**Product**
An enclosed gantry CNC milling machine for a flat table, with its own controls. It is sold without a spindle.

**Who and why**
Small workshops, schools and labs that mill plates and housings in aluminium, brass, plastics and wood. They need a guarded machine that one person can load and run in a shared room.

**Work**
- Table at least 1,000 mm wide and 1,100 mm deep, with DIN 650 size 8 T-slots every 50 mm for clamps that buyers own
- Carries 100 kg of work
- Travel at least 650 mm across, 750 mm deep and 230 mm up
- At least 300 mm free above the table with the head raised and no spindle fitted
- Rapid speed at least 150 mm/s; continuous thrust at least 500 N on every axis
- Buyer's spindle: up to 5 kg, M6 mounting holes 100 mm apart across and every 50 mm in height

**Room**
- Body and electrics stand in a bay 1.85 m wide and 1.75 m deep; the console may reach outside
- Passes a 2.2 m high doorway upright; works under a 2.75 m ceiling
- At most 550 kg

**Operator**
- Loading opening at least 900 x 900 mm
- Door moves with one hand and stays where it is left
- Locked while the drives are live, against a 200 N pull
- Console reaches the door, moves clear for loading, and bears 200 N on the keyboard

**Surroundings**
- Indoors, 10 to 40 °C, dry cutting, chips and dust
- One 230 V, 16 A outlet, which also feeds a small spindle

**Business**
- 120 a year, middle price
- We build machines from aluminium profile. New dies and moulds must also serve our other machines. Fitters work at benches with hand tools.

The designer's answer:

**What has to move**

The bay decides the first question. If the bridge stood still and the table moved, the smallest table allowed (1,100 mm) plus 750 mm of travel would sweep 1,850 mm, and the bay is 1,750 mm deep. So the table is fixed and the bridge travels.

The bridge could run on low rails beside the table. It would then stand on legs about half a metre tall, with its guides in the chips. I hang it from two overhead units instead. Their middles are 1,585 mm above the floor and the bridge's is at 1,325 mm, so the 30 mm cheek plates span only 260 mm. The price is a longer lever from tool to guides when the head is down.

One screw on one side would save a drive, but the carriages on each side are only 140 mm apart along the travel, and the sides are over a metre apart. Any give there would appear more than sevenfold at the far end. Each side therefore gets its own screw and motor, and the second motor follows the first electronically.

**One linear unit, four times**

All four units use one guide profile, 225 x 75 mm, cut to 1,060 mm for X, 1,190 mm for each Y and 590 mm for Z. Inside are two size 15 rails, four carriages and a 16 mm ball screw. Rubber lips close the two slots through which the runners' ribs come out.

Lead comes from speed. At 150 mm/s a 5 mm lead needs 1,800 rpm; a 10 mm lead needs 900. The Y screw is about 1,208 mm between bearings. As a plain 16 mm bar, clamped at one end and supported at the other, it whirls at 15.4/L² x √(EI/ρA), about 2,060 rpm. If both ends tilt freely that falls to about 1,320. I take the 10 mm lead and limit the amplifiers to 1,200 rpm, which gives 200 mm/s. The real bearing lies between those two cases, but the thread's thinner root lowers both, so this needs a run-up test. If the screw whirls, a limit of 900 rpm still gives 150 mm/s.

A 400 W servo gives 1.3 N m, and 2π x 0.9 x 1,300 / 10 is 735 N. The Z axis also lifts itself, about 15 kg, and a 5 kg spindle; that leaves roughly 540 N. A motor of half the torque would leave under 200 N.

The motor lies in the guide's middle chamber and drives the screw through a 1:1 toothed belt. In line with the screw, it would take at least 55 mm more at the end of each unit, straight out of the stroke.

The Z unit is mounted the other way round: its carriages stay on the slide and its profile moves. A fixed guide would hang over the work at all times; this one withdraws upward. Its back also offers M6 threads 100 mm apart, every 50 mm, for the spindle. A spring brake of 1.5 N m holds the head, which needs about 0.3 N m.

**Frame and table**

A welded steel frame would need its guide faces machined after welding, in one very large set-up. I bolt sawn 6063 profiles between four 80 mm posts and mill only what carries a guide: one face of each side beam and of the bridge, and their ends. Shims at the bridge's ends take up what is left, so that neither Y unit is strained.

The table is five planks, 250 mm wide and 1,100 mm long, on four bearers. A bearer is 30 x 100 mm on edge with a second moment of about 1.3 x 10⁶ mm⁴. With 1,000 N over the middle of one, 1,390 mm long, it sees 13 MPa and sags 0.6 mm. Strength is ample, as 6063-T6 yields at about 170 MPa. The sag is the cost of a light table, and heavy work should be levelled after clamping.

**A door that balances itself**

Hinged leaves would swing into the operator and the console. A single rising door needs a dead counterweight as heavy as itself. I split the door into two sashes joined by a steel rope on each side, over sheaves. The lower drops 503 mm while the upper rises 503 mm. The opening is 1,006 mm high and starts 20 mm below the table's top; between the track flanges it is 1,040 mm wide.

Each sash weighs about 10 kg, so a 1.5 mm rope rated at 1.3 kN has a factor of about 25. A solenoid bolt locks the lower sash and an interlock the upper one, with their contacts in series.

**Electrics and console**

The cabinet hangs on the right side, below window height. Under the table it would save floor, but its doors would open behind panels. The axes and controls draw 1,900 W, or 8.3 A at a power factor of one. I allow the switched spindle socket 6 A. A spindle that drew over 7.7 A would overload the outlet and could stop the whole machine in mid-cut, so the safety module fuses that socket at 6.3 A; a larger spindle needs its own supply.

The console rides on a three-joint arm at the front right post. Stretched out, the keyboard's middle is 0.68 m from the column. There 200 N puts 131 N m into the first tube at its weld: over 1,335 mm³, 98 MPa. The console and arm add about 80 N m by their own weight, which makes it some 160 MPa. The 20 mm elbow pivot is the weakest place: 140 N m over 785 mm³ is about 180 MPa. A push on the keyboard's front edge makes that about 195 MPa. Both are S355 steel, which yields at 355 MPa.

**How it is made**

At 120 a year, profiles are extruded, sawn, drilled and anodised, so each section needs even walls, and those screwed together at their ends need ports that take a tap directly. The guide is extruded shut and its two slots are milled open afterwards, together with the rail seats. Cheeks are milled from plate. Cabinet, console and chain bracket are laser-cut and bent, which asks for corner reliefs. Moulding pays only for the post caps and the black hoods, because other machines can share them; the Y units have bent sheet covers at their driven ends. Panes are routed from 4 mm polycarbonate and sit in rubber-lined grooves. Guide rails, ball screws, motors, belts, chains, locks and all electronics are bought.

**Order of assembly**

Each unit is finished at the bench, where the X and Y units are also bolted to their beams. The rear wall goes up first, then the sides, bearers and tray, and the front wall closes the frame. Planks follow, then cheeks, bridge, X slide plate, and the Z unit with its own slide plate. Dowels locate the cheeks and slide plates on their runners, and shims fill the gaps at the bridge's ends. Chains, door, cabinet, arm and console follow; post caps, cable clips and wiring come last.

**Check against the brief**

- Table: met, 1,100 x 1,250 mm, size 8 slots at 50 mm.
- 100 kg of work: met on strength by the sum above; sag to be measured.
- Travel: met, 770, 940 and 330 mm between buffers; the limit switches take about 5 mm at each end.
- Free height: met, 340 mm under the head at its upper limit switch and 383 mm under the bridge.
- Rapid speed: 200 mm/s by calculation; whirl to be tested.
- Thrust: 735 N, and about 540 N lifting on Z, less the drag of the lips and the torque that motors lose to heat in their closed chambers; to be tested. If that takes over 40 N, Z needs a stronger motor.
- Spindle mounting: met, with ten rows of threads free; set screws fill the two end rows.
- Bay: met, 1,650 mm wide from the feet to the cabinet's locks, and about 1,585 mm deep from the feet to the arm's brackets. The cabinet's doors need about 0.6 m more to open.
- Doorway: met, 1,963 mm over the latch screws.
- Ceiling: met, 2,466 mm with the door open.
- Mass: about 450 kg estimated; to be weighed.
- Loading opening: met, 1,040 x 1,006 mm.
- One-hand door that stays put: balanced by design; to be tested.
- Lock at 200 N: the bolt is rated 1,500 N. The upper latch sees 200 x 55 / 123, about 90 MPa, and its S235 steel yields at 235. Both hold by calculation; the interlock's own holding force is to be tested.
- Console: reach met, as the keyboard's middle comes 70 mm inside the opening's right edge; swing met, as it turns about 0.5 m clear of that edge; 200 N met by calculation; friction in the joints to be tested.
- Supply: not shown. 8.3 A for the machine and a spindle socket fused at 6.3 A make 14.6 A, but the amplifiers' real power factor is lower. Their input current must be worked out; above 16 A in all, the fuse must be smaller.
- Chips, dust and 40 °C: to be tested.
- Price: not costed.
- Dies and moulds: not costed. They depend on the other machines taking the same profiles, hoods and caps.
- Benches and hand tools: the units are built so; lifting the beams into the frame with their units on has still to be worked out.

Weak spots: the Z brake sits at the motor, so the head can drop if its belt fails. The brief's need for a guarded machine that one person can load is therefore missed. Before release, a spring brake of the same 1.5 N m must act on the Z screw itself. Its mounting beyond the belt pulley, a longer screw end and a deeper and wider hood have still to be worked out, and the model has none of them. The door has no catch if a rope breaks. The rope on the other side must then hold both sashes, 98 N against its 1.3 kN; to be tested by cutting one. The panes are held by their grooves alone, and their impact strength is untested. The manual limits the buyer's tool to 12 mm in diameter and 24,000 rpm, so its edge runs at up to 15 m/s. Before release, a glazed window and a sash must stop the heaviest piece such a tool can throw at that speed; if they fail, the panes must be thicker or held by screwed strips. The enclosure has no roof, and the raised head's hood reaches 1,865 mm and its energy chain about 1,905 mm, inside a 1,955 mm rim. Reach and thrown chips over that rim must be worked out, or a roof added. The units' end plates have no dowels, so the fitter centres them on the ball screw; that one I accept.

design.py (build123d, millimetres) builds the pieces and their assembly, and ends with product, the parts list, where each made piece names the folder of its shop programs. Its other words: bodies: what moves as one, the first standing still; joins: how the copies of a body hold; joints: a tree, each at 0 in the pose drawn; stops: copies that meet at the end of a range; couples: gears, screws, belts and cables; cables: drawn only; order: each copy with the way it comes from, and how far; show: about six seconds of the product at work; carries: the load of its use; yearly: how many are made in a year; spec: the ratings, loads, sizes and flows of such a product; tolerances: datums, sizes and fits that matter, by piece. Part 1 of 4:

FILE: design.py
from collections import defaultdict
from contextlib import contextmanager
from functools import partial
from math import copysign, cos, radians, sin, sqrt

from build123d import *


# ---- Frame
WIDTH, DEPTH, HEIGHT = 1400, 1500, 1959
POST, POST_R, CAP, FOOT_D, FOOT_H = 80, 10, 4, 120, 55
POST_X, POST_Y, POST_TOP = (WIDTH - POST) / 2, (DEPTH - POST) / 2, HEIGHT - CAP
SPAN_X, SPAN_Y = WIDTH - 2 * POST, DEPTH - 2 * POST
WALL, PORT, PORT_TAP, PITCH = 3, 5, 18, 50  # wall, M6 screw port and its thread in the profiles, and the pitch of their slots
SLOT = (6.5, 2, 11, 9)  # T-slot for M6 nuts: mouth, lip, width, depth
POST_SLOT, POST_FLOOR, POST_PORT = (11.5, 3, 18, 10), 4, 10.2  # passes an M6 head; the port takes M12
RAIL_T, RAIL_H, BEAM_T, BEAM_H = 30, 100, 65, 250
SKIM, END_SKIM = 0.5, 1.5  # stock on the faces of profiles that are milled, and on the sawn ends that are milled square
BEAM_FACE = BEAM_T / 2 - SKIM  # the milled face that carries a linear unit
BAR_T, BAR_H, WIDE_H, BAR_EDGE, BAR_WEB, GROOVE_W, GROOVE = 18, 50, 100, 6, 10, 6.5, 11
BOTTOM_Z, TABLE_Z, BEAM_Z = 190, 745, 1585  # middles of the bottom rail, upper table rail and beams
APRON_Z, TRAY_Z, TOP_Z = TABLE_Z - RAIL_H, TABLE_Z + RAIL_H / 2, POST_TOP - WIDE_H / 2
WINDOW_H, SILL_Z = BEAM_Z - BEAM_H / 2 - TRAY_Z, BEAM_Z + BEAM_H / 2 + BAR_H / 2
WINDOW_Z = TRAY_Z + WINDOW_H / 2
PANE_T, PANEL_T, PLAY, SEAL_T, SEAL_SLOT = 4, 6, 0.6, 1.5, 3.3  # a pane squeezes its rubber seal by 22%, and has room to grow
PANEL_H = APRON_Z - BOTTOM_Z - RAIL_H + 2 * SLOT[3] - PLAY
BAND_H = TOP_Z - SILL_Z - (WIDE_H + BAR_H) / 2 + 2 * GROOVE - PLAY
RAIL_PORTS, BEAM_PORTS, BEAM_SLOTS = (-25, 25), (-75, -25, 25, 75), range(-100, 101, PITCH)
FRONT_SCREWS = [z + p for z in (BOTTOM_Z, APRON_Z, TABLE_Z, TOP_Z) for p in RAIL_PORTS]
WALL_SCREWS = FRONT_SCREWS + [BEAM_Z + p for p in BEAM_PORTS] + [TRAY_Z + BAR_H / 2, TRAY_Z + WINDOW_H - BAR_H / 2, SILL_Z]
NUT_W, NUT_T, NUT_L = 10, 6, 20  # slot nuts and threaded strips

# ---- Table
PLANK_L, PLANK_W, PLANK_T, PLANKS, TABLE_Y = 1100, 250, 20, 5, -45
PLANK_SLOT, PLANK_SKIN, PLANK_SINK, PLANK_ACCESS = (8, 8, 14.5, 15), 4, 13.6, 14  # DIN 650 size 8, for DIN 508 T-nuts; the screws in its floor are countersunk
BEARERS, BEARER_L = (-535, -250, 250, 535), 2 * POST_Y - RAIL_T
PLANK_YS = [TABLE_Y + PLANK_W * (i - PLANKS // 2) for i in range(PLANKS)]
PLANK_SCREWS = [y + s for y in PLANK_YS for s in (-2 * PITCH, 2 * PITCH)]
TRAY_T, TRAY_FRONT, TRAY_REAR_Y = 2, range(-450, 451, 150), 648
TRAY_SCREWS = [(x, -POST_Y) for x in TRAY_FRONT] + [(x, TRAY_REAR_Y) for x in BEARERS[1:3]]
LID_L, LID_W, LID_XS, LID_Y, LID_PITCH = 200, 56, (-440, 0, 440), 668, 130
DUCT_Y, DUCT_X, DUCT_T, DUCT_H, DUCT_SCREWS = 615, 560, 2, 660, (-250, 0, 250)
DUCT_SCREW_Y = SPAN_Y / 2 - BAR_H / 2 + 16
GROMMET, RISERS = 40, [(x, DUCT_SCREW_Y) for x in (-DUCT_X - 35, DUCT_X + 35)]  # cables rise through the tray into the ducts

# ---- Linear units: z along the guide from its driven end, y from its back to its slotted face
UNIT_W, UNIT_T, X_LEN, Y_LEN, Z_LEN = 225, 75, 1060, 1190, 590
LENGTHS = {"X": X_LEN, "Y": Y_LEN, "Z": Z_LEN}
TRACK, TRACK_GAP, SEAT_Y, SIDE_SLOT_Y, CHAMBER = 75, 20, 8, 62, 91  # the inside of a unit; its leads lie in the motor's chamber
SEAT_W, SEAT_SHOULDER = 16, 3  # rail seat
LIP_T, LIP_W, LIP_H, LIP_L, BEAD_W, BEAD_H, BEAD_X = 1, 17, 2.5, 7, 3, 2, 14.5  # two lips shut each slot; their beads are bonded into grooves
GUIDE_PORTS = [(x, y) for x in (-43, 43) for y in (18, 66)]
GREASE_D, GREASE_Y, GREASE_END, MASK_W, MASK_T = 10, 44, 75, 26, 1
NIPPLE_TAP, PASSAGE_D, PASSAGE_X = 6, 3, 18  # a nipple in each runner lines up with the ports, and feeds its carriage from above
LM_W, LM_H, LM_PITCH, LM_SINK, CAR_H = 15, 15, 60, 5.3, 24  # size 15 profile rail with flanged carriage
CAR_HOLES = [(x, z) for x in (-19, 19) for z in (-15, 15)]
RUNNER_W, RUNNER_L, RUNNER_H, RUNNER_BORE, RIB_W, RIB_TOP, RIB_SCREWS = 48, 70, 32, 29, 12, 80, (-20, 20)
PROW_L, PROW_W, PROW_H = 9, 2, 10  # a rib's pointed ends part the lips
DOWEL_D, DOWEL_L, DOWEL_TIGHT, DOWEL_FREE = 6, 16, 5.98, 6.02  # two square each cheek and slide plate to its driven track
SCREW_Y, SCREW_D, LEAD, NUT_FLANGE, NUT_PCD, NUT_ANGLES = 50, 16, 10, 10, 38, (0, 180, 225, 315)  # DIN 69051 nut, held by four of its six holes
RAPID = 200
NUT_HOLES = [(NUT_PCD / 2 * cos(radians(a)), NUT_PCD / 2 * sin(radians(a))) for a in NUT_ANGLES]
DRIVE_T, IDLE_T, DRIVE_HOOD, END_HOOD, HOOD_WALL, HOOD_DRAFT = 20, 12, 60, 21, 2.5, 1
HOOD_W, HOOD_T = UNIT_W - 1, UNIT_T - 1
HOOD_SCREWS, WELL, WELL_R, WELL_DEEP = [(x, y) for x in (-104, 104) for y in (8.5, UNIT_T - 8.5)], 9.6, 2, 18.5
COVER_T, COVER_SCREWS, COVER_SOCKET, COVER_STUD = 1.5, (25, 50), (19, -58), (0, 50, -DRIVE_T - DRIVE_HOOD)
THRUST_D, THRUST_W, THRUST_SEAT, FLOAT_D, FLOAT_W = 32, 15.9, 15.5, 26, 8  # bearings 3201 and 6000
SHOULDER_Z, THRUST_Z = THRUST_SEAT - DRIVE_T, THRUST_SEAT - DRIVE_T - THRUST_W
KEEPER, KEEPER_T, KEEPER_HOLES = 42, 3, [(x, y) for x in (-15, 15) for y in (-15, 15)]
TEETH, BELT_W, BELT_T, BELT_Z, PULLEY_D, PULLEY_W = 25, 16, 1.5, -36, 38.6, 18  # AT5
MOTOR_BUSH, SCREW_BUSH, BUSH_NUT = (14, 26), (10, 23), 4.5  # clamping bushes in the pulleys
ROLLER_D, ROLLER_HUB, ROLLER_AT, ECCENTRIC = 28, 17, (40, 28), 3  # turned about its screw, the roller tightens a 280 belt
ROLLER_SCREW = (ROLLER_AT[0] - ECCENTRIC, ROLLER_AT[1])
MOTOR_Y = UNIT_T / 2
MOTOR, MOTOR_PILOT, MOTOR_PCD, MOTOR_SHAFT = 60, 50, 70, 30  # 60 mm servo flange
MOTOR_SINK, MOTOR_POCKET, MOTOR_OUTLET = 13, 63, 70  # its pocket in the drive plate; from its flange to its cable outlet
MOTOR_HOLES = [(x * MOTOR_PCD / sqrt(8), MOTOR_Y + y * MOTOR_PCD / sqrt(8)) for x in (-1, 1) for y in (-1, 1)]
HATCH_W, HATCH_L, HATCH_R, HATCH_Z, HATCH_T = 72, 190, 9, 105, 1  # the motor comes out through the guide's face
HATCH_SCREWS = [(x, z) for x in (-43, 43) for z in (-75, 75)]
BUFFER, BUFFER_AT, SENSOR_AT, WIRE_AT, WIRE_HOLE, SOCKET_AT = 20, (-TRACK, SCREW_Y), (-39, 33), (-39.5, 50), 11, (-70, UNIT_T / 2)
SENSOR_D, SENSOR_L, SENSOR_OUT = 8, 60, 5  # its tail stands out of the end plate; a runner's magnet trips it through the web, 5 before the buffer
MAGNET_D, MAGNET_T, MAGNET_Y, MAGNET_Z = 12, 5, -9, (DRIVE_T - IDLE_T) / 2  # in the runner's side, toward the thicker end plate
BLANK, BLANK_Z, BLANK_PITCH = 46, 30, 32
MOUNT_SCREWS, MOUNT_ROWS, MOUNT_L = range(-460, 461, 230), (-100, 100), 1000
SPINDLE_ROWS, SPINDLE_SCREWS = (-50, 50), range(-275, 276, PITCH)  # M6 in two strips, which lie ready in the Z guide's slots

# ---- Gantry
X_SPREAD, Y_SPREAD, Z_SPREAD = 90, 70, 75  # half the distance between the runners of a track
CHEEK_T, CHEEK_FRONT, CHEEK_TOP, CHEEK_BEVEL = 30, 310, 1700, 25
CHEEK_X = POST_X - BEAM_FACE - RIB_TOP  # outer face
SHIM_T = 1  # at each end of the bridge; picked at assembly, so that both Y units run free
BRIDGE_L, BRIDGE_Y, BRIDGE_Z = 2 * (CHEEK_X - CHEEK_T - SHIM_T), 563.5, 1325
BRIDGE_FRONT, BRIDGE_BACK = BRIDGE_Y - BEAM_FACE, BRIDGE_Y + BEAM_T / 2
X_END, Y_END, Z_END = 520, 558, 1780  # driven ends of the guides
STRIP_SCREWS = {"X": [X_END - X_LEN / 2 + z for z in MOUNT_SCREWS], "Y": [Y_END - Y_LEN / 2 + z for z in MOUNT_SCREWS], "Z": SPINDLE_SCREWS}
SADDLE_X, CARRIAGE_Y = -348, 425
PARKED = {"X": (X_END - SADDLE_X, X_SPREAD), "Y": (Y_END - CARRIAGE_Y, Y_SPREAD), "Z": (Z_END - BRIDGE_Z, Z_SPREAD)}  # middle and spread of the runners
SADDLE_W, SADDLE_H, SADDLE_T = 264, 240, 10
SADDLE_SCREWS = [(x, y) for x in (-123, 123) for y in (-90, 0, 90)]
Z_FRONT = BRIDGE_FRONT - 2 * (RIB_TOP + SADDLE_T)
BRACE_T, BRACE_EDGE = 12, (1500, 1580, 1660)
BRACE_NUTS = [(x, BRIDGE_Z + z) for x in (330, 480) for z in (-PITCH, PITCH)]
CHAIN_T, ARM_SCREWS, CHAIN_TOP, CHAIN_REACH, CHAIN_LEDGE = 2, (-30, -70), 85, 180, 60  # chain bracket, from the top of the Z guide's right front edge
CLIP_D, CLIP_REACH, CLIP_WALL, CLIP_LEG = 20, 19, 2.8, 2.2  # P-clips, each for two leads
CHEEK_CLIP, GUIDE_CLIP, POST_CLIP = (570, 1620), 500, 560

# ---- Energy chains: one from the X unit to the Z unit, one from the right Y unit to its cheek
CHAIN_W, CHAIN_H, CHAIN_R, CHAIN_SIDE, CHAIN_FLOOR, CHAIN_END, CHAIN_SCREWS = 50, 35, 48, 6, 4.5, 40, (-10, 10)
CHAIN_Y, ANCHOR_W, ANCHOR_L, ANCHOR_T, ANCHOR_SCREWS = 30, 70, 50, 4, (-15, 15)  # the plate under a fixed end
ANCHORS = {"x": (-1, 115), "y2": (1, 638)}  # its side of the guide and its place along it
CARRIER_T, CARRIER_W, CARRIER_Y, CARRIER_RISE, CARRIER_SCREWS = 3, 44, 574, 100, (-12, 12)  # takes the Y chain along
CARRIER_TOP, CARRIER_REACH = BEAM_Z + UNIT_W / 2 + ANCHOR_T + CARRIER_RISE - CHEEK_TOP, RIB_TOP - CHAIN_Y
CHAIN_AT = (CHAIN_END / 2 - CHAIN_LEDGE, BRIDGE_FRONT - CHAIN_Y - Z_FRONT, CHAIN_TOP + CHAIN_T / 2)
CHAINS = {  # from the plate: how far along and up the moving end lies, and the corners of the lower and upper bend
    "x": (X_END - ANCHORS["x"][1] - SADDLE_X - UNIT_W / 2 - CHAIN_AT[0], Z_END + CHAIN_AT[2] - BRIDGE_Z - UNIT_W / 2 - ANCHOR_T, 635, 766),
    "y2": (Y_END - ANCHORS["y2"][1] - CARRIER_Y, CARRIER_RISE, 75, 75),
}

# ---- Door
SASH_W, SASH_H, SEAM_Z, DOOR_TRAVEL = 1174, 657, 1300, 503
SASH_RAIL, SASH_OPENING = SASH_W - 2 * BAR_H, SASH_H - BAR_H - WIDE_H
TRACK_BACK, TRACK_ROOM, TRACK_WALL, TRACK_W, TRACK_LEG, TRACK_END = 4, 20, 2.5, 40, 100, 25
TRACK_Y = -POST_Y - RAIL_T / 2
TRACK_L = TOP_Z - APRON_Z + 2 * TRACK_END
SASH_Y, AXLE_X = TRACK_Y - TRACK_BACK - TRACK_ROOM / 2, (SASH_W / 2 + SPAN_X / 2 - TRACK_WALL) / 2
SHEAVE_LEVELS, STOP_LEVELS = (APRON_Z + 25, TOP_Z + 25), (TABLE_Z - 25, TOP_Z - 25)  # four screws hold each track to the rails' slots
GLIDER_L, GLIDER_W, GLIDER_T, GLIDER_AT, GLIDER_SCREWS = 60, 30, 19.4, 37, (-23, 23)
STOP_D, STOP_H = 20, 13  # rubber stops of both open sashes
SHEAVE_D, SHEAVE_W, SHEAVE_BORE, SHEAVE_GROOVE, AXLE_D, AXLE_L = 29.5, 19.4, 12.2, 2, 12, 18  # the stiles run on their rims
ROPE_D, ROPE_R, ROPE_Y = 1.5, 13.5, 6  # 7 x 19 steel rope, 1.3 kN, behind the middle of the sash
ADJUSTER_X, ADJUSTER_SLOT, ADJUSTER_L, ADJUSTER_TAIL, REBATE, BARREL_X, BARREL_D = 4, 4, 60, 9, 9, 23, 6  # its two ends in the gliders
BOLT_D, BOLT_X, BOLT_THROW, BOLT_BOX, BOLT_SCREWS = 8, 9, 12, (37, 34.5, 110), (-45, 45)  # locks the lower sash by its glider
HANDLE_D, HANDLE_PITCH, HANDLE_OUT, HANDLE_TAP = 12, 260, 45, 14
LATCH_T, LATCH_X, LATCH_PITCH, LATCH_Y, LOCK_PITCH = 4, 490, 30, -675, 76
LATCH_W, TONGUE_L, TONGUE_TAPER = 46, 30, (8, 14)

# ---- Cabinet: x along it toward the rear, y up, z out from its back
CAB_L, CAB_H, CAB_D, CAB_Y, CAB_Z, SHEET, FLANGE = 1200, 600, 250, -28, 445, 1.5, 20
BODY_D, LEAF_GAP, PIVOT_X, PIVOT_Z, EAR_R, EAR_FOOT = CAB_D - FLANGE - 3, 1.5, 588, 240, 7.5, 18
PIN_D, PIN_HEAD, PIN_L, PIN_GRIP, PIN_GROOVE = 6, 10, 7.5, 4.7, 0.8  # hinge pin
FRAME_Z, RIM, RIM_X, RIM_R, RIM_T, RIM_H = 223, 546, 293, 12, 3, 20  # front frame, and the rim round each of its openings
GASKET_W, GASKET_T = 12, 8  # a rim squeezes it by 31%
CAB_SCREWS = [(x, z - CAB_Z) for x in (-520, -60, 520) for z in (BOTTOM_Z + 25, APRON_Z + 25)]
PANEL_HOLE, LOCKS, FILTER, FILTER_CUT, FILTER_AT, FILTER_PITCH = 22.3, [(50, -250), (50, 250)], 150, 125, (-205, 118), 136
BARREL, PLUG_L, FAN_D, SWITCH_BLOCK = 14, 60, 60, 43  # connectors behind and in front of their panel, fan, main contacts
SERVICE_AT, LOCK_FLATS = (85, 178), 20  # a quarter-turn lock's barrel has four flats
SWITCH_AT = (200, 150)  # 645 above the floor
INLETS = {name: (x, 83) for name, x in (("Console connector", -550), ("Display socket", -460), ("Spindle control connector", 60), ("Spindle socket", 130), ("Interlock connector", 440), ("Mains inlet", 530))}
MOTOR_INLETS, SOCKET_H = [(x, 83) for x in range(200, 381, 60)], 25
EARTH_AT, BOND_AT, DOOR_STUD = (500, -120), (440, BOTTOM_Z + 25 - CAB_Z), (500, -230)  # earths of shell, frame and doors
LUG_L, LUG_T, LUG_D, WASHER_T, MODULE_EAR, MODULE_EAR_T = 18, 1.7, 5.5, 1.6, 16, 3
MODULES = {  # bought electrics: size and places on the back wall
    "Servo amplifier": ((55, 170, 140), [(x, 30) for x in (-150, -70, 70, 150)]),
    "Control computer": ((260, 190, 80), [(-380, 30)]),
    "Power supply": ((60, 130, 120), [(250, 30)]),
    "Safety module": ((45, 110, 115), [(340, 30)]),
    "Mains filter": ((55, 120, 50), [(430, 30)]),
    "Earth terminals": ((25, 120, 45), [(500, 30)]),
}

# ---- Swing arm and console
COLUMN_OUT, COLUMN_D, COLUMN_L, COLUMN_PCD, COLUMN_TURN, BRACKET_T, BRACKET_EAR = 40, 30, 316, 18, 15, 15, 16
LINK_Z, LINK_1, LINK_2, LINK_3, TURN_1, TURN_2, TURN_3, TILT = 1312, 220, 200, 36, -45, -45, -75, 10
TUBE_D, TUBE_WALL, SLEEVE_D, SLEEVE_H, EYE_D, EYE_H, COLLAR_H, END_PLAY = 25, 5, 50, 50, 44, 40, 14, 0.6
COLUMN_Z, COLLAR_AT = LINK_Z + (END_PLAY - COLUMN_L) / 2, (SLEEVE_H + END_PLAY + COLLAR_H) / 2
SLEEVE_SEAT, EYE_SEAT, SLEEVE_PIN, EYE_PIN, STOP_ARC = 19, 15, 20, 17, (85, 165)
STOP_W, STOP_HOLE, STOP_IN, STOP_OUT, CROSS_PIN, PIVOT_D, PIVOT_L, RUN = 6, 5.97, 11, 5, 8, 20, 78, 0.1  # pins, and the play of the greased bores
SPRING_H = 1.7  # disc spring, 2.05 free: its 2500 N hold a joint with about 7 N m
BRAKE_D, BRAKE_L, TIP_D, TIP_OUT, TIP_IN = 10, 10, 4.8, 2.4, 2.2  # brass-tipped screw in the sleeve: at 3.6 kN it adds about 16 N m to the sleeve's own 7
VESA, VESA_T, VESA_Y = 100, 5, 22  # VESA 100 pattern, M4
VESA_HOLES = [(x * VESA / 2, y * VESA / 2) for x in (-1, 1) for y in (-1, 1)]
CON_W, CON_H, CON_D, FASCIA_T = 470, 450, 55, 2
SCREEN_W, SCREEN_H, SCREEN_Y, BUTTON_Y, BUTTONS, KEY_X, STOP_X = 376, 301, 38, -155, range(-180, 21, 40), 65, 160
FASCIA_SCREWS = [(x, y) for x in (-212, 212) for y in (-185, 195)]
CASE_SCREWS, CASE_SCREW_Z, OUTLET_AT = (-170, 170), 11, (120, -165)
DESK_W, DESK_D, DESK_OUT, DESK_T, DESK_BEND, DESK_Y, NECK_W, KEYBOARD_PITCH = 415, 170, 165, 5, 8, -272, 80, 300
NECK_SCREWS = [(x, y) for x in (-25, 25) for y in (-60, -190)]

X, Y, Z = Vector(1, 0, 0), Vector(0, 1, 0), Vector(0, 0, 1)
UP, DOWN = (Align.CENTER, Align.CENTER, Align.MIN), (Align.CENTER, Align.CENTER, Align.MAX)
CUT, SIDES = Mode.SUBTRACT, (-1, 1)


# ======== Features that many pieces share
def at(point, way=Z, x_dir=None):
    """A place whose z axis points along way."""
    return Location(Plane(point, x_dir=x_dir, z_dir=way))


def holes(d, depth, out, points):
    """Holes that start at the points, on a face that looks along out."""
    with Locations(*[at(p, out) for p in points]):
        Cylinder(d / 2, depth, align=DOWN, mode=CUT)


def counterbores(d, head, sink, depth, out, points):
    holes(d, depth, out, points)
    holes(head, sink, out, points)


def tap_ports(ports, length):
    for s in SIDES:
        holes(6, PORT_TAP, s * Z, [(x, y, s * length / 2) for x, y in ports])


def t_slots(places, size=SLOT, wall=WALL):
    """T-slots, each in its box, open toward the +y of its place."""
    mouth, lip, width, depth = size
    with Locations(*places):
        with Locations((0, -(depth + wall + 1) / 2)):
            RectangleRounded(width + 2 * wall, depth + wall - 1, 2)
    with Locations(*places):
        Rectangle(mouth, depth, align=DOWN[1:], mode=CUT)
        with Locations((0, -lip)):
            Rectangle(width, depth - lip, align=DOWN[1:], mode=CUT)


def slot_places(width, height, rows):
    """Slots along both wide faces, and one in each narrow face."""
    return [Pos(s * width / 2, y) * Rot(Z=-90 * s) for s in SIDES for y in rows] + [Rot(Z=a) * Pos(0, height / 2) for a in (0, 180)]


def bent(plane, t, width, *points, inner=None, mode=Mode.ADD):
    """A strip of sheet along a middle line, bent to an inner radius of one thickness unless another is given."""
    with BuildSketch(plane) as section:
        with BuildLine():
            FilletPolyline(*points, radius=(inner or t) + t / 2)
        trace(line_width=t)
    extrude(section.sketch, amount=width / 2, both=True, mode=mode)


def turned(*outline):
    """Revolves an outline of (radius, z) about z."""
    with BuildSketch(Plane.XZ) as section:
        Polygon(*outline, align=None)
    revolve(section.sketch, axis=Axis.Z)


# ======== Frame
def post_section():
    with BuildSketch() as section:
        RectangleRounded(POST, POST, POST_R)
        RectangleRounded(POST - 2 * WALL, POST - 2 * WALL, POST_R - WALL, mode=CUT)
        for a in (45, 135):
            Rectangle(102, WALL, rotation=a)
        Circle(9)
        Circle(POST_PORT / 2, mode=CUT)
        t_slots([Rot(Z=a) * Pos(0, POST / 2) for a in range(0, 360, 90)], POST_SLOT, POST_FLOOR)
    return section.sketch

def make_post(toward_x=WALL_SCREWS, toward_y=WALL_SCREWS):
    """The walls meet its +x and +y faces; their screws go in through the opposite slots."""
    seat = POST / 2 - POST_SLOT[3] - POST_FLOOR
    with BuildPart() as post:
        extrude(Pos(Z=FOOT_H) * post_section(), amount=POST_TOP - FOOT_H)
        for way, heights in ((X, toward_x), (Y, toward_y)):
            counterbores(6.6, 11, POST / 2 + seat - 8, POST, -way, [-way * POST / 2 + Z * z for z in heights])
        holes(12, 45, -Z, [(0, 0, FOOT_H)])
    return post.part


def cap_shape():
    with BuildPart() as shape:
        with BuildSketch():
            RectangleRounded(POST, POST, 6)
        extrude(amount=CAP, taper=1.5)
    return shape.part

def make_post_cap():
    """The ring on its hollow peg snaps into the cross holes of the post's top screws; four studs straddle a web."""
    r, catch, hollow = POST_PORT / 2, POST_TOP - TOP_Z - RAIL_PORTS[1] - 3.8, 1.5
    with BuildPart() as cap:
        add(cap_shape())
        with BuildSketch():
            RectangleRounded(POST - 2 * WALL, POST - 2 * WALL, POST_R - WALL)
        extrude(amount=hollow, taper=1.5, mode=CUT)
        turned((3, hollow), (r, hollow), (r - 0.2, -catch), (r + 0.4, -catch - 0.2), (r + 0.4, -catch - 1), (r - 0.6, -catch - 4), (3.3, -catch - 4))
        with BuildSketch(Plane.XY.offset(hollow).rotated((0, 0, 45))):
            with GridLocations(40, WALL + 4.4, 2, 2):
                Circle(2)
        extrude(amount=-5, taper=1)
    return cap.part


def rail_section():
    with BuildSketch() as section:
        RectangleRounded(RAIL_T, RAIL_H, 2)
        Rectangle(RAIL_T - 2 * WALL, RAIL_H - 2 * WALL, mode=CUT)
        with Locations(*[(0, y) for y in RAIL_PORTS]):
            Rectangle(RAIL_T, SLOT[2] + 2 * WALL)
            Circle(PORT / 2, mode=CUT)
        t_slots(slot_places(RAIL_T, RAIL_H, RAIL_PORTS))
    return section.sketch


def make_rail(length, bearers=()):
    with BuildPart() as rail:
        extrude(rail_section(), amount=length / 2, both=True)
        tap_ports([(0, y) for y in RAIL_PORTS], length)
        if bearers:
            counterbores(6.6, 11, SLOT[1] + 1, RAIL_T, X, [(RAIL_T / 2, y, z) for y in RAIL_PORTS for z in bearers])
    return rail.part


def beam_section():
    with BuildSketch() as section:
        RectangleRounded(BEAM_T, BEAM_H, 3)
        Rectangle(BEAM_T - 2 * WALL, BEAM_H - 2 * WALL, mode=CUT)
        with Locations(*[(0, y) for y in BEAM_PORTS]):
            Rectangle(BEAM_T, WALL)
            Circle(6)
            Circle(PORT / 2, mode=CUT)
        t_slots(slot_places(BEAM_T, BEAM_H, BEAM_SLOTS))
    return section.sketch


def make_beam(length, carries_unit=True):
    with BuildPart() as beam:
        extrude(beam_section(), amount=length / 2, both=True)
        tap_ports([(0, y) for y in BEAM_PORTS], length)
        if carries_unit:
            with Locations((-BEAM_FACE, 0, 0)):
                Box(SKIM, BEAM_H, length, align=(Align.MAX, Align.CENTER, Align.CENTER), mode=CUT)
            counterbores(6.6, 11, BEAM_T / 2, BEAM_T, X, [(BEAM_T / 2, y, z) for y in MOUNT_ROWS for z in MOUNT_SCREWS])
    return beam.part


def slot_cover_section():
    w, lip = SLOT[0] / 2 - 0.05, SLOT[1] + 0.1
    with BuildSketch() as section:
        Polygon((0, 0), (w - 1, 0), (w - 1, -lip - 2), (w - 0.2, -lip - 2), (w + 0.45, -lip), (w, -lip), (w, 0), (6, 0), (6, 1), (0, 1), align=None)
        mirror(about=Plane.YZ)
    return section.sketch


def make_slot_cover():
    with BuildPart() as cover:
        extrude(slot_cover_section(), amount=SPAN_Y / 2 - 1, both=True)
    return cover.part


def bar_ports(height):
    return (0,) if height == BAR_H else RAIL_PORTS


def bar_section(height):
    """Frame bar of windows, sashes and top rails, with the groove for a pane along +y."""
    with BuildSketch() as section:
        RectangleRounded(BAR_T, height, 1.5)
        with Locations((0, BAR_EDGE - height / 2)):
            Rectangle(BAR_T - 5, height - BAR_EDGE - GROOVE - WALL, align=UP[1:], mode=CUT)
        with Locations(*[(0, y) for y in bar_ports(height)]):
            Rectangle(BAR_T, BAR_WEB)
            Circle(PORT / 2, mode=CUT)
            with GridLocations(BAR_T, 1, 2, 1):
                Rectangle(1.6, 1.6, rotation=45, mode=CUT)  # line along each port
        with Locations((0, height / 2)):
            Rectangle(GROOVE_W, GROOVE, align=DOWN[1:], mode=CUT)
    return section.sketch


def make_bar(length, height=BAR_H, corners=(), edge_taps=(), face_holes=(), ports=True):
    """corners: screws into the ends of crossing bars; edge_taps: M4 in the outer edge; face_holes: (y, z)."""
    with BuildPart() as bar:
        extrude(bar_section(height), amount=length / 2, both=True)
        if ports:
            tap_ports([(0, y) for y in bar_ports(height)], length)
        if corners:
            counterbores(6.6, 11, BAR_EDGE + 2, height, -Y, [(0, -height / 2, z) for z in corners])
        if edge_taps:
            holes(4, BAR_EDGE + 2, -Y, [(0, -height / 2, z) for z in edge_taps])
        if face_holes:
            holes(6.6, BAR_T, X, [(BAR_T / 2, y, z) for y, z in face_holes])
    return bar.part


def make_window_rail(span):
    return make_bar(span, corners=[s * (span - BAR_H) / 2 for s in SIDES])


def make_duct_upright():
    with BuildPart() as upright:
        add(make_bar(WINDOW_H - 2 * BAR_H))
        holes(2.7, WALL, -X, [(-BAR_T / 2, (SPAN_Y - BAR_H) / 2 - DUCT_SCREW_Y, z) for z in DUCT_SCREWS])
    return upright.part


def seal_section():
    """Round the edge of a pane, in the groove of a bar whose edge lies at y = 0."""
    with BuildSketch() as section:
        Rectangle(BAR_T - 2, SEAL_T, align=UP[1:])
        Rectangle(GROOVE_W, GROOVE, align=DOWN[1:])
        with Locations((0, SEAL_T)):
            Rectangle(SEAL_SLOT, GROOVE, align=DOWN[1:], mode=CUT)
    return section.sketch


def make_seal(length):
    with BuildPart() as seal:
        extrude(seal_section(), amount=length / 2, both=True)
    return seal.part


def make_sheet(length, height, t):
    with BuildPart() as sheet:
        Box(length, height, t)
    return sheet.part


def make_pane(width, height):
    """For an opening of that size."""
    return make_sheet(width + 2 * (GROOVE - SEAL_T), height + 2 * (GROOVE - SEAL_T), PANE_T)


def make_panel(span, height):
    return make_sheet(span + 2 * POST_SLOT[3] - PLAY, height, PANEL_T)


def make_strip(length, screws):
    """Threaded strip for a T-slot; it bears on the lips at y = 0."""
    with BuildPart() as strip:
        Box(NUT_W, NUT_T, length, align=(Align.CENTER, Align.MAX, Align.CENTER))
        holes(6, NUT_T, Y, [(0, 0, z) for z in screws])
    return strip.part


# ======== Table
def plank_section(skim=0):
    with BuildSketch() as section:
        Rectangle(PLANK_W - 0.2, PLANK_T + skim, align=UP[1:])
        with Locations((0, WALL)):
            Rectangle(PLANK_W - 2 * WALL - 0.2, PLANK_T - WALL - PLANK_SKIN, align=UP[1:], mode=CUT)
        with Locations(*[(x, 0) for x in BEAM_SLOTS]):
            Rectangle(PLANK_SLOT[2] + 2 * WALL, PLANK_T, align=UP[1:])
        mouth, lip, width, depth = PLANK_SLOT
        t_slots([Pos(x, PLANK_T + skim) for x in BEAM_SLOTS], (mouth, lip + skim, width, depth + skim))
    return section.sketch


def plank_screws():
    return [(s * 2 * PITCH, PLANK_T - PLANK_SLOT[3], z) for s in SIDES for z in BEARERS]


def make_plank():
    with BuildPart() as plank:
        extrude(plank_section(), amount=PLANK_L / 2, both=True)
        holes(PLANK_ACCESS, PLANK_SLOT[1] + 1, Y, [(x, PLANK_T, z) for x, _, z in plank_screws()])
        holes(6.6, PLANK_T, Y, plank_screws())
        with Locations(*[at(p, Y) for p in plank_screws()]):
            Cone(6.6 / 2, PLANK_SINK / 2, (PLANK_SINK - 6.6) / 2, align=DOWN, mode=CUT)
    return plank.part


def make_bearer_strip():
    return make_strip(BEARER_L - 10, [-y for y in PLANK_SCREWS + [TRAY_REAR_Y]])


def make_tray():
    side, rear, front = POST_X - BAR_T / 2 - 1, POST_Y - BAR_T / 2 - 1, TRACK_Y + 1
    with BuildPart() as tray:
        with BuildSketch():
            with Locations((0, front)):
                Rectangle(2 * side, rear - front, align=UP[1:])
            with GridLocations(2 * POST_X, 2 * POST_Y, 2, 2):
                Rectangle(POST + 2, POST + 2, mode=CUT)
            with Locations(*TRAY_SCREWS, *[(x, y) for x in BEARERS for y in PLANK_SCREWS]):
                Circle(3.5, mode=CUT)
            with Locations(*[(x, LID_Y) for x in LID_XS]):
                SlotOverall(LID_PITCH - 30, 30, mode=CUT)
                with GridLocations(LID_PITCH, 1, 2, 1):
                    Circle(2.7 / 2, mode=CUT)
            with Locations(*RISERS):
                Circle(GROMMET / 2, mode=CUT)
        extrude(amount=TRAY_T)
    return tray.part


def make_cable_lid():
    with BuildPart() as lid:
        with BuildSketch():
            RectangleRounded(LID_L, LID_W, 4)
            with GridLocations(LID_PITCH, 1, 2, 1):
                Circle(2, mode=CUT)
        extrude(amount=TRAY_T)
    return lid.part


def make_duct():
    """Drawn for the right rear corner; turned over, it fits the left."""
    x0, x1, y0, y1 = POST_X - BAR_T / 2 - DUCT_T / 2, DUCT_X, DUCT_Y, POST_Y - BAR_T / 2 - 1
    with BuildPart() as duct:
        bent(Plane.XY, DUCT_T, DUCT_H, (x0, SPAN_Y / 2 - 1), (x0, y0), (x1 + 30, y0), (x1, y0 + 30), (x1, y1))
        holes(4.5, 4, X, [(x0 + 2, DUCT_SCREW_Y, z) for z in DUCT_SCREWS])
        holes(10, 4, -X, [(x1 - 2, DUCT_SCREW_Y, z) for z in DUCT_SCREWS])
    return duct.part


# ======== Linear unit
def guide_section():
    """Extruded shut; its back, the rail seats and the two slots for the runners are milled."""
    mouth, lip, width, depth = SLOT
    with BuildSketch() as section:
        with Locations((0, -SKIM)):
            RectangleRounded(UNIT_W, UNIT_T + SKIM, 2, align=UP[1:])
        with Locations((0, UNIT_T / 2)):
            Rectangle(UNIT_W - 2 * WALL, UNIT_T - 2 * WALL, mode=CUT)
            with GridLocations(CHAMBER + WALL, 1, 2, 1):
                Rectangle(WALL, UNIT_T)
        with Locations((-TRACK, 0), (TRACK, 0)):
            Rectangle(PITCH - width - WALL, SEAT_Y + SKIM, align=UP[1:])
            with Locations((SKIM - LM_W / 2, 0)):
                Rectangle(WALL + SKIM, SEAT_Y + SEAT_SHOULDER, align=(Align.MAX, Align.MIN))
            Rectangle(MASK_W + 0.5, 2 * MASK_T, mode=CUT)
        with Locations((-TRACK, UNIT_T), (TRACK, UNIT_T)):
            Rectangle(2 * LIP_W + 4, WALL + 1, align=DOWN[1:])
            with GridLocations(2 * BEAD_X, 1, 2, 1):
                Rectangle(BEAD_W, BEAD_H, align=DOWN[1:], mode=CUT)
        with Locations(*GUIDE_PORTS):
            Circle(6.5)
        t_slots([Pos(x, -SKIM) * Rot(Z=180) for x in BEAM_SLOTS if x], (mouth, lip + SKIM, width, depth + SKIM))
        t_slots([Pos(s * UNIT_W / 2, SIDE_SLOT_Y) * Rot(Z=-90 * s) for s in SIDES])
        with Locations(*GUIDE_PORTS):
            Circle(PORT / 2, mode=CUT)
    return section.sketch


def rail_screws(length):
    count = (length - 22) // LM_PITCH + 1
    return [length / 2 + LM_PITCH * (i - (count - 1) / 2) for i in range(count)]


def grease_ports(length):
    return (GREASE_END, length / 2, length - GREASE_END)


def make_guide(length):
    with BuildPart() as guide:
        extrude(guide_section(), amount=length)
        Box(UNIT_W, SKIM, length, align=(Align.CENTER, Align.MAX, Align.MIN), mode=CUT)
        with Locations(*[(s * TRACK, UNIT_T, 0) for s in SIDES]):
            Box(TRACK_GAP, 2 * WALL + 4, length, align=UP, mode=CUT)
        with Locations(*[(s * TRACK + (SEAT_W - LM_W) / 2, SEAT_Y + SEAT_SHOULDER, 0) for s in SIDES]):
            Box(SEAT_W, 2 * SEAT_SHOULDER, length, align=UP, mode=CUT)  # each rail lies against the shoulder of its seat
        with BuildSketch(Plane((0, UNIT_T, HATCH_Z), x_dir=X, z_dir=Y)):
            RectangleRounded(HATCH_W, HATCH_L, HATCH_R)
        extrude(amount=-WALL, mode=CUT)
        holes(4, UNIT_T - GUIDE_PORTS[1][1], Y, [(x, UNIT_T, HATCH_Z + z) for x, z in HATCH_SCREWS])
        for z, out in ((0, -Z), (length, Z)):
            holes(6, PORT_TAP, out, [(x, y, z) for x, y in GUIDE_PORTS])
        holes(4, SEAT_Y + 1, -Y, [(s * TRACK, MASK_T, z) for s in SIDES for z in rail_screws(length)])
        for s in SIDES:
            holes(GREASE_D, 2 * WALL, s * X, [(s * UNIT_W / 2, GREASE_Y, z) for z in grease_ports(length)])
    return guide.part


def make_motor_lid():
    with BuildPart() as lid:
        with BuildSketch():
            RectangleRounded(HATCH_W + 28, HATCH_L + 16, 5)
            with Locations(*HATCH_SCREWS):
                Circle(4.5 / 2, mode=CUT)
        extrude(amount=HATCH_T)
    return lid.part


def make_unit_strip(kind):
    """As long as its guide, so that the end plates keep its holes in place."""
    return make_strip(LENGTHS[kind] - 1, STRIP_SCREWS[kind])


def make_cover_strip():
    """Hides the tapped holes in the Z guide's back, which faces the operator."""
    return make_sheet(Z_LEN - 1, MASK_W, MASK_T)


def runner_section(skim=0):
    """About the ball screw's axis."""
    with BuildSketch() as section:
        with Locations((0, SEAT_Y + CAR_H - SCREW_Y - skim)):
            Rectangle(RUNNER_W, RUNNER_H + skim, align=UP[1:])
        Circle(RUNNER_BORE / 2 + WALL)
        Rectangle(RIB_W, RIB_TOP - SCREW_Y + skim, align=UP[1:])
        Circle(RUNNER_BORE / 2, mode=CUT)
    return section.sketch


def prow_outline():
    """(z, x) round the top of a rib."""
    end = [(RUNNER_L / 2 - PROW_L, -RIB_W / 2), (RUNNER_L / 2, -PROW_W / 2), (RUNNER_L / 2, PROW_W / 2), (RUNNER_L / 2 - PROW_L, RIB_W / 2)]
    return end + [(-z, -x) for z, x in end]


def make_runner(nut=False):
    """Its +x side faces the guide's side wall."""
    base, top = SEAT_Y + CAR_H - SCREW_Y, RIB_TOP - SCREW_Y
    with BuildPart() as runner:
        extrude(runner_section(), amount=RUNNER_L / 2, both=True)
        with BuildSketch(Plane.ZX.offset(top)):
            Rectangle(RUNNER_L, RIB_W)
            Polygon(*prow_outline(), align=None, mode=CUT)
        extrude(amount=PROW_H, dir=-Y, mode=CUT)
        holes(5.5, RUNNER_H, Y, [(x, base + RUNNER_H, z) for x, z in CAR_HOLES])
        holes(6, top, Y, [(0, top, z) for z in RIB_SCREWS])
        holes(DOWEL_TIGHT, top, Y, [(0, top, 0)])
        holes(6, NIPPLE_TAP, X, [(RUNNER_W / 2, GREASE_Y - SCREW_Y, 0)])
        holes(PASSAGE_D, GREASE_Y - SCREW_Y - base, -Y, [(PASSAGE_X, base, 0)])
        with BuildSketch(Plane.XZ.offset(-base)):
            SlotCenterPoint((PASSAGE_X / 2, 0), (PASSAGE_X, 0), PASSAGE_D)
        extrude(amount=-1, mode=CUT)
        if nut:
            holes(5, 12, Z, [(x, y, RUNNER_L / 2) for x, y in NUT_HOLES])
        else:
            holes(MAGNET_D + 0.1, MAGNET_T, -X, [(-RUNNER_W / 2, MAGNET_Y, MAGNET_Z)])
    return runner.part


def end_plate(t):
    """What both end plates have, from z = 0 to t. Each is tightened with the ball nut run up to it, which centres its bearing."""
    with BuildPart() as plate:
        with Locations((0, UNIT_T / 2)):
            Box(UNIT_W, UNIT_T, t, align=UP)
        for d, points in ((6.6, GUIDE_PORTS), (WIRE_HOLE, [WIRE_AT]), (4, HOOD_SCREWS), (8, [BUFFER_AT]), (SENSOR_D, [SENSOR_AT])):
            holes(d, t, Z, [(x, y, t) for x, y in points])
    return plate.part


def make_drive_plate():
    with BuildPart() as plate:
        add(end_plate(DRIVE_T))
        counterbores(FLOAT_D, THRUST_D, THRUST_SEAT, DRIVE_T, -Z, [(TRACK, SCREW_Y, 0)])
        holes(4, DRIVE_T, -Z, [(TRACK + x, SCREW_Y + y, 0) for x, y in KEEPER_HOLES])
        holes(MOTOR_PILOT + 0.2, DRIVE_T, -Z, [(0, MOTOR_Y, 0)])
        holes(5.5, DRIVE_T, -Z, MOTOR_HOLES)
        holes(6, DRIVE_T, -Z, [ROLLER_SCREW])
        with BuildSketch(Plane.XY.offset(DRIVE_T)):
            with Locations((0, MOTOR_Y)):
                RectangleRounded(MOTOR_POCKET, MOTOR_POCKET, 6)
        extrude(amount=-MOTOR_SINK, mode=CUT)
        for s in SIDES:
            holes(4, 9, s * X, [(s * UNIT_W / 2, y, DRIVE_T / 2) for y in COVER_SCREWS])
    return plate.part


def make_idle_plate():
    with BuildPart() as plate:
        add(end_plate(IDLE_T))
        holes(FLOAT_D, IDLE_T, Z, [(TRACK, SCREW_Y, IDLE_T)])
    return plate.part


def make_bearing_keeper():
    with BuildPart() as keeper:
        with BuildSketch():
            RectangleRounded(KEEPER, KEEPER, 5)
            Circle(FLOAT_D / 2, mode=CUT)
            with Locations(*KEEPER_HOLES):
                Circle(4.5 / 2, mode=CUT)
        extrude(amount=KEEPER_T)
    return keeper.part


def wells(z):
    with BuildSketch(Plane.XY.offset(z)) as sketch:
        with Locations(*[(x, y - UNIT_T / 2) for x, y in HOOD_SCREWS]):
            RectangleRounded(WELL, WELL, WELL_R)
    return sketch.sketch


def hood_shape(depth):
    """The outside of a hood, with a well for each screw; its rim lies at z = 0."""
    with BuildPart() as shape:
        with BuildSketch():
            RectangleRounded(HOOD_W, HOOD_T, 4)
        extrude(amount=depth, taper=HOOD_DRAFT)
        fillet(shape.edges().group_by(Axis.Z)[-1], 3)
        extrude(wells(depth - WELL_DEEP), amount=depth, taper=-HOOD_DRAFT / 2, mode=CUT)
    return shape.part


def hood_hollow(depth):
    boss = WELL / 2 + HOOD_WALL
    with BuildPart() as hollow:
        with BuildSketch():
            Rectangle(HOOD_W - 2 * HOOD_WALL, HOOD_T - 2 * HOOD_WALL)
            with Locations(*[(x + copysign(boss, x), y - UNIT_T / 2 + copysign(boss, y - UNIT_T / 2)) for x, y in HOOD_SCREWS]):
                RectangleRounded(4 * boss, 4 * boss, WELL_R + HOOD_WALL, mode=CUT)
        extrude(amount=depth - HOOD_WALL, taper=HOOD_DRAFT)
        fillet(hollow.edges().filter_by(lambda edge: edge.center().Z > 1 and not edge.is_interior), 0.8)
    return hollow.part

def make_hood(depth, socket=True, drilled=True):
    floor = depth - WELL_DEEP
    with BuildPart() as hood:
        add(hood_shape(depth))
        add(hood_hollow(depth), mode=CUT)
        if floor > HOOD_WALL:
            extrude(wells(0), amount=floor - HOOD_WALL, taper=HOOD_DRAFT, mode=CUT)
        holes(4.5, floor, -Z, [(x, y - UNIT_T / 2, 0) for x, y in HOOD_SCREWS])
        with BuildSketch(Plane.XY.offset(depth)):  # round vent
            for y in range(-18, 19, 6):
                with Locations((0, y)):
                    SlotOverall(round(2 * sqrt(24**2 - y**2)), 3)
        extrude(amount=-HOOD_WALL, mode=CUT)
        if socket:
            holes(PANEL_HOLE, HOOD_WALL, Z, [(-SOCKET_AT[0], 0, depth)])
        if socket and drilled:
            holes(PANEL_HOLE, 5, X, [(HOOD_W / 2, 0, BLANK_Z)])  # spare place for the socket
            holes(4.5, 5, X, [(HOOD_W / 2, s * BLANK_PITCH / 2, BLANK_Z) for s in SIDES])
    return hood.part

def make_drive_cover(side):
    """For the Y units, which end close to the rear wall: it lifts off toward +y. Its socket is on that side."""
    x, y, z = (UNIT_W + COVER_T) / 2, UNIT_T - COVER_T / 2, COVER_T / 2 - DRIVE_T - DRIVE_HOOD
    rim, width = -DRIVE_T - 0.5, DRIVE_HOOD - 4
    with BuildPart() as cover:
        bent(Plane.XY.offset(rim - width / 2), COVER_T, width, (-x, 1), (-x, y), (x, y), (x, 1))
        bent(Plane.YZ, COVER_T, UNIT_W - 4, (1, z), (y, z), (y, rim))
        for s in SIDES:
            with Locations((s * x, UNIT_T / 2, rim)):
                Box(COVER_T, 45, DRIVE_T - 1, align=UP)
            holes(4.5, COVER_T, -s * X, [(s * UNIT_W / 2, at_y, -DRIVE_T / 2) for at_y in COVER_SCREWS])
        holes(PANEL_HOLE, COVER_T, -side * X, [(side * UNIT_W / 2, *COVER_SOCKET)])
        holes(6, COVER_T, -Z, [COVER_STUD])
    return cover.part


def make_blanking_plate():
    with BuildPart() as plate:
        with BuildSketch():
            RectangleRounded(BLANK, BLANK, 3)
            with GridLocations(1, BLANK_PITCH, 1, 2):
                Circle(4.5 / 2, mode=CUT)
        extrude(amount=1)
    return plate.part


# ======== Gantry
def rib_screws(spread):
    """(along, across) of the screws in a unit's four runners."""
    return [(s * spread + p, t * TRACK) for s in SIDES for t in SIDES for p in RIB_SCREWS]


def make_cheek(side):
    """side 1 is the right one; x runs from its outer face."""
    low, foot = BEAM_Z - BEAM_H / 2, BRIDGE_Z - BEAM_H / 2
    with BuildPart() as cheek:
        with BuildSketch(Plane.YZ) as outline:
            Polygon((CHEEK_FRONT, low), (BRIDGE_FRONT, low), (BRIDGE_FRONT, foot), (BRIDGE_BACK, foot), (BRIDGE_BACK, CHEEK_TOP),
                    (CHEEK_FRONT + CHEEK_BEVEL, CHEEK_TOP), (CHEEK_FRONT, CHEEK_TOP - CHEEK_BEVEL), align=None)
            fillet(outline.vertices().sort_by_distance((BRIDGE_FRONT, low))[0], 12)
        extrude(amount=-side * CHEEK_T)
        counterbores(6.6, 11, 7, CHEEK_T, -side * X, [(-side * CHEEK_T, CARRIAGE_Y + y, BEAM_Z + z) for y, z in rib_screws(Y_SPREAD)])
        counterbores(6.6, 11, 7, CHEEK_T, side * X, [(0, BRIDGE_Y, BRIDGE_Z + z) for z in BEAM_PORTS])
        holes(6, PORT_TAP, Y, [(-side * CHEEK_T / 2, BRIDGE_BACK, z) for z in BRACE_EDGE])
        holes(DOWEL_FREE, CHEEK_T, side * X, [(0, CARRIAGE_Y + s * Y_SPREAD, BEAM_Z + t * TRACK) for s in SIDES for t in SIDES])
        if side > 0:
            holes(6, 12, Z, [(-CHEEK_T / 2, CARRIER_Y + y, CHEEK_TOP) for y in CARRIER_SCREWS])
            holes(6, 12, -X, [(-CHEEK_T, *CHEEK_CLIP)])
    return cheek.part


def make_shim():
    with BuildPart() as shim:
        Box(2 * BEAM_FACE, BEAM_H, SHIM_T, align=UP)
        holes(7, SHIM_T, -Z, [(0, y, 0) for y in BEAM_PORTS])
    return shim.part


def make_brace():
    foot, top = BRIDGE_Z - BEAM_H / 2, BRIDGE_Z + BEAM_H / 2
    with BuildPart() as brace:
        with BuildSketch() as outline:
            Polygon((300, foot), (CHEEK_X, foot), (CHEEK_X, CHEEK_TOP - 10), (505, CHEEK_TOP - 10), (450, top + 70), (300, top), align=None)
            fillet(outline.vertices(), 10)
        extrude(amount=BRACE_T / 2, both=True)
        holes(6.6, BRACE_T, Z, [(x, y, BRACE_T / 2) for x, y in BRACE_NUTS + [(CHEEK_X - CHEEK_T / 2, y) for y in BRACE_EDGE]])
    return brace.part


def make_slide_plate(for_x):
    """The X and Z plates lie face to face at z = 0, over the heads of their runners' screws."""
    screws = rib_screws(X_SPREAD) if for_x else [(x, y) for y, x in rib_screws(Z_SPREAD)]
    with BuildPart() as plate:
        with BuildSketch():
            RectangleRounded(SADDLE_W, SADDLE_H, 3)
        extrude(amount=-SADDLE_T)
        counterbores(6.6, 11, 6.5, SADDLE_T, Z, screws)
        holes(6 if for_x else 6.6, SADDLE_T, Z, SADDLE_SCREWS)
        holes(DOWEL_FREE, SADDLE_T, Z, [(s * X_SPREAD, -TRACK) if for_x else (TRACK, s * Z_SPREAD) for s in SIDES])
    return plate.part


def make_chain_bracket():
    x, y, z = CHAIN_AT
    with BuildPart() as bracket:
        bent(Plane.XZ.offset(-(UNIT_T + 4 + CHAIN_REACH) / 2), CHAIN_T, CHAIN_REACH - UNIT_T - 4, (CHAIN_T / 2, 65), (CHAIN_T / 2, CHAIN_TOP), (-CHAIN_LEDGE, CHAIN_TOP))
        with BuildSketch(Plane.YZ):
            Polygon((52, -90), (UNIT_T, -90), (UNIT_T, -5), (CHAIN_REACH, 65), (UNIT_T + 4, 65), (52, 0), align=None)
        extrude(amount=CHAIN_T)
        holes(6.6, CHAIN_T, X, [(CHAIN_T, SIDE_SLOT_Y, level) for level in ARM_SCREWS])
        holes(4.5, CHAIN_T, Z, [(x, y + p, z) for p in CHAIN_SCREWS])
    return bracket.part


def make_chain_plate():
    """On a side of a guide, with x from the guide's back."""
    with BuildPart() as plate:
        with BuildSketch():
            with Locations((UNIT_T / 2, 0)):
                RectangleRounded(ANCHOR_W, ANCHOR_L, 4)
        extrude(amount=ANCHOR_T)
        holes(6.6, ANCHOR_T, -Z, [(SIDE_SLOT_Y, y) for y in ANCHOR_SCREWS])
        holes(4, ANCHOR_T, -Z, [(CHAIN_Y + x, 0) for x in CHAIN_SCREWS])
    return plate.part


def make_chain_carrier():
    """From the top outer edge of the right cheek."""
    m, top = CARRIER_T / 2, CARRIER_TOP - CARRIER_T / 2
    with BuildPart() as carrier:
        bent(Plane.XZ, CARRIER_T, CARRIER_W, (-CHEEK_T, m), (m, m), (m, top), (CARRIER_REACH + CHAIN_W / 2, top))
        holes(6.6, CARRIER_T, -Z, [(-CHEEK_T / 2, y) for y in CARRIER_SCREWS])
        holes(4.5, CARRIER_T, Z, [(CARRIER_REACH + x, 0, CARRIER_TOP) for x in CHAIN_SCREWS])
    return carrier.part


# ======== Door
def door_track_section():
    """From the post (x = 0) and the front rails (y = 0)."""
    corner = (Align.MAX, Align.MAX)
    with BuildSketch() as section:
        Rectangle(TRACK_W, TRACK_BACK + TRACK_ROOM + TRACK_WALL, align=corner)
        Rectangle(TRACK_LEG, TRACK_BACK, align=corner)
        with Locations((-TRACK_WALL, -TRACK_BACK)):
            Rectangle(TRACK_W, TRACK_ROOM, align=corner, mode=CUT)
    return section.sketch


def make_door_track():
    front = TRACK_BACK + TRACK_ROOM + TRACK_WALL
    with BuildPart() as track:
        extrude(door_track_section(), amount=TRACK_L / 2, both=True)
        counterbores(6.6, 14, 2 * TRACK_WALL, front, -Y, [(AXLE_X - SPAN_X / 2, -front, z - SEAM_Z) for z in SHEAVE_LEVELS + STOP_LEVELS])
        holes(BOLT_D + 1, TRACK_BACK, Y, [((SASH_W - SPAN_X) / 2 + BOLT_X, 0, -GLIDER_AT)])
    return track.part


def make_stile():
    """Its +z end carries the wide rail."""
    end = SASH_H / 2
    return make_bar(SASH_H, corners=[BAR_H / 2 - end] + [end - WIDE_H / 2 + p for p in RAIL_PORTS], edge_taps=[GLIDER_AT + z - end for z in GLIDER_SCREWS], ports=False)


def make_handle_rail():
    return make_bar(SASH_RAIL, face_holes=[(0, s * HANDLE_PITCH / 2) for s in SIDES])


def make_latch_rail():
    return make_bar(SASH_RAIL, WIDE_H, edge_taps=[LATCH_X + s * LATCH_PITCH / 2 for s in SIDES])


def make_glider(upper):
    """Runs in the door track. The upper one takes the rope's adjuster and lets its other fall pass; the lower one takes its barrel, and the door bolt."""
    back, along = GLIDER_T / 2, (Align.CENTER, Align.MIN, Align.CENTER)
    grooves = [(ADJUSTER_X, ADJUSTER_SLOT, 2), (GLIDER_W - REBATE / 2, REBATE, 1)] if upper else [(BARREL_X, SHEAVE_GROOVE, 1)]
    with BuildPart() as glider:
        Box(GLIDER_W, GLIDER_T, GLIDER_L, align=(Align.MIN, Align.CENTER, Align.CENTER))
        for x, width, under in grooves:
            with Locations((x, ROPE_Y - under, 0)):
                Box(width, back, GLIDER_L, align=along, mode=CUT)
        if not upper:
            holes(BARREL_D + 0.2, back - ROPE_Y + BARREL_D / 2, Y, [(BARREL_X, back, 0)])
            holes(BOLT_D + 4, BOLT_THROW, Y, [(BOLT_X, back, 0)])
        counterbores(4.5, 8, 6, GLIDER_W, X, [(GLIDER_W, 0, z) for z in GLIDER_SCREWS])
    return glider.part


def make_sheave():
    with BuildPart() as sheave:
        Cylinder(SHEAVE_D / 2, SHEAVE_W)
        with Locations((0, 0, -ROPE_Y)):
            Cylinder(SHEAVE_D / 2, SHEAVE_GROOVE, mode=CUT)
            Cylinder(ROPE_R - ROPE_D / 2, SHEAVE_GROOVE)
        Hole(SHEAVE_BORE / 2)
    return sheave.part


def make_handle():
    half = HANDLE_PITCH / 2
    with BuildPart() as handle:
        with BuildLine(Plane.XZ):
            FilletPolyline((-half, 0), (-half, HANDLE_OUT), (half, HANDLE_OUT), (half, 0), radius=2 * HANDLE_D)
        with BuildSketch():
            with Locations((-half, 0)):
                Circle(HANDLE_D / 2)
        sweep()
        holes(6, HANDLE_TAP, -Z, [(-half, 0, 0), (half, 0, 0)])
    return handle.part


def make_latch():
    """On top of the upper sash; its tapered tongue finds the interlock, whose bolt enters its window."""
    reach = LATCH_Y - SASH_Y
    with BuildPart() as latch:
        bent(Plane.YZ, LATCH_T, LATCH_W, (-BAR_T / 2, LATCH_T / 2), (reach, LATCH_T / 2), (reach, -TONGUE_L))
        tip = latch.faces().sort_by(Axis.Z)[0]
        chamfer(tip.edges().filter_by(Axis.Y), *TONGUE_TAPER, reference=tip)
        holes(4.5, LATCH_T, -Z, [(s * LATCH_PITCH / 2, 0, 0) for s in SIDES])
        holes(10, LATCH_T, Y, [(0, reach + LATCH_T / 2, -19)])
    return latch.part


# ======== Cabinet
def make_cabinet_shell():
    y, m = CAB_H / 2 - SHEET / 2, SHEET / 2
    with BuildPart() as shell:
        bent(Plane.YZ, SHEET, CAB_L, (-y, BODY_D), (-y, m), (y, m), (y, BODY_D))
        holes(7, SHEET, -Z, CAB_SCREWS + [BOND_AT])
        holes(6, SHEET, -Z, [EARTH_AT])
        holes(5.4, SHEET, -Z, [p for size, places in MODULES.values() for p in module_screws(size, places)])
        holes(PANEL_HOLE, SHEET, -Y, [(x, -CAB_H / 2, z) for x, z in [*INLETS.values(), *MOTOR_INLETS]])
    return shell.part


def module_screws(size, places):
    return [(x, y + s * (size[1] + MODULE_EAR) / 2) for x, y in places for s in SIDES]
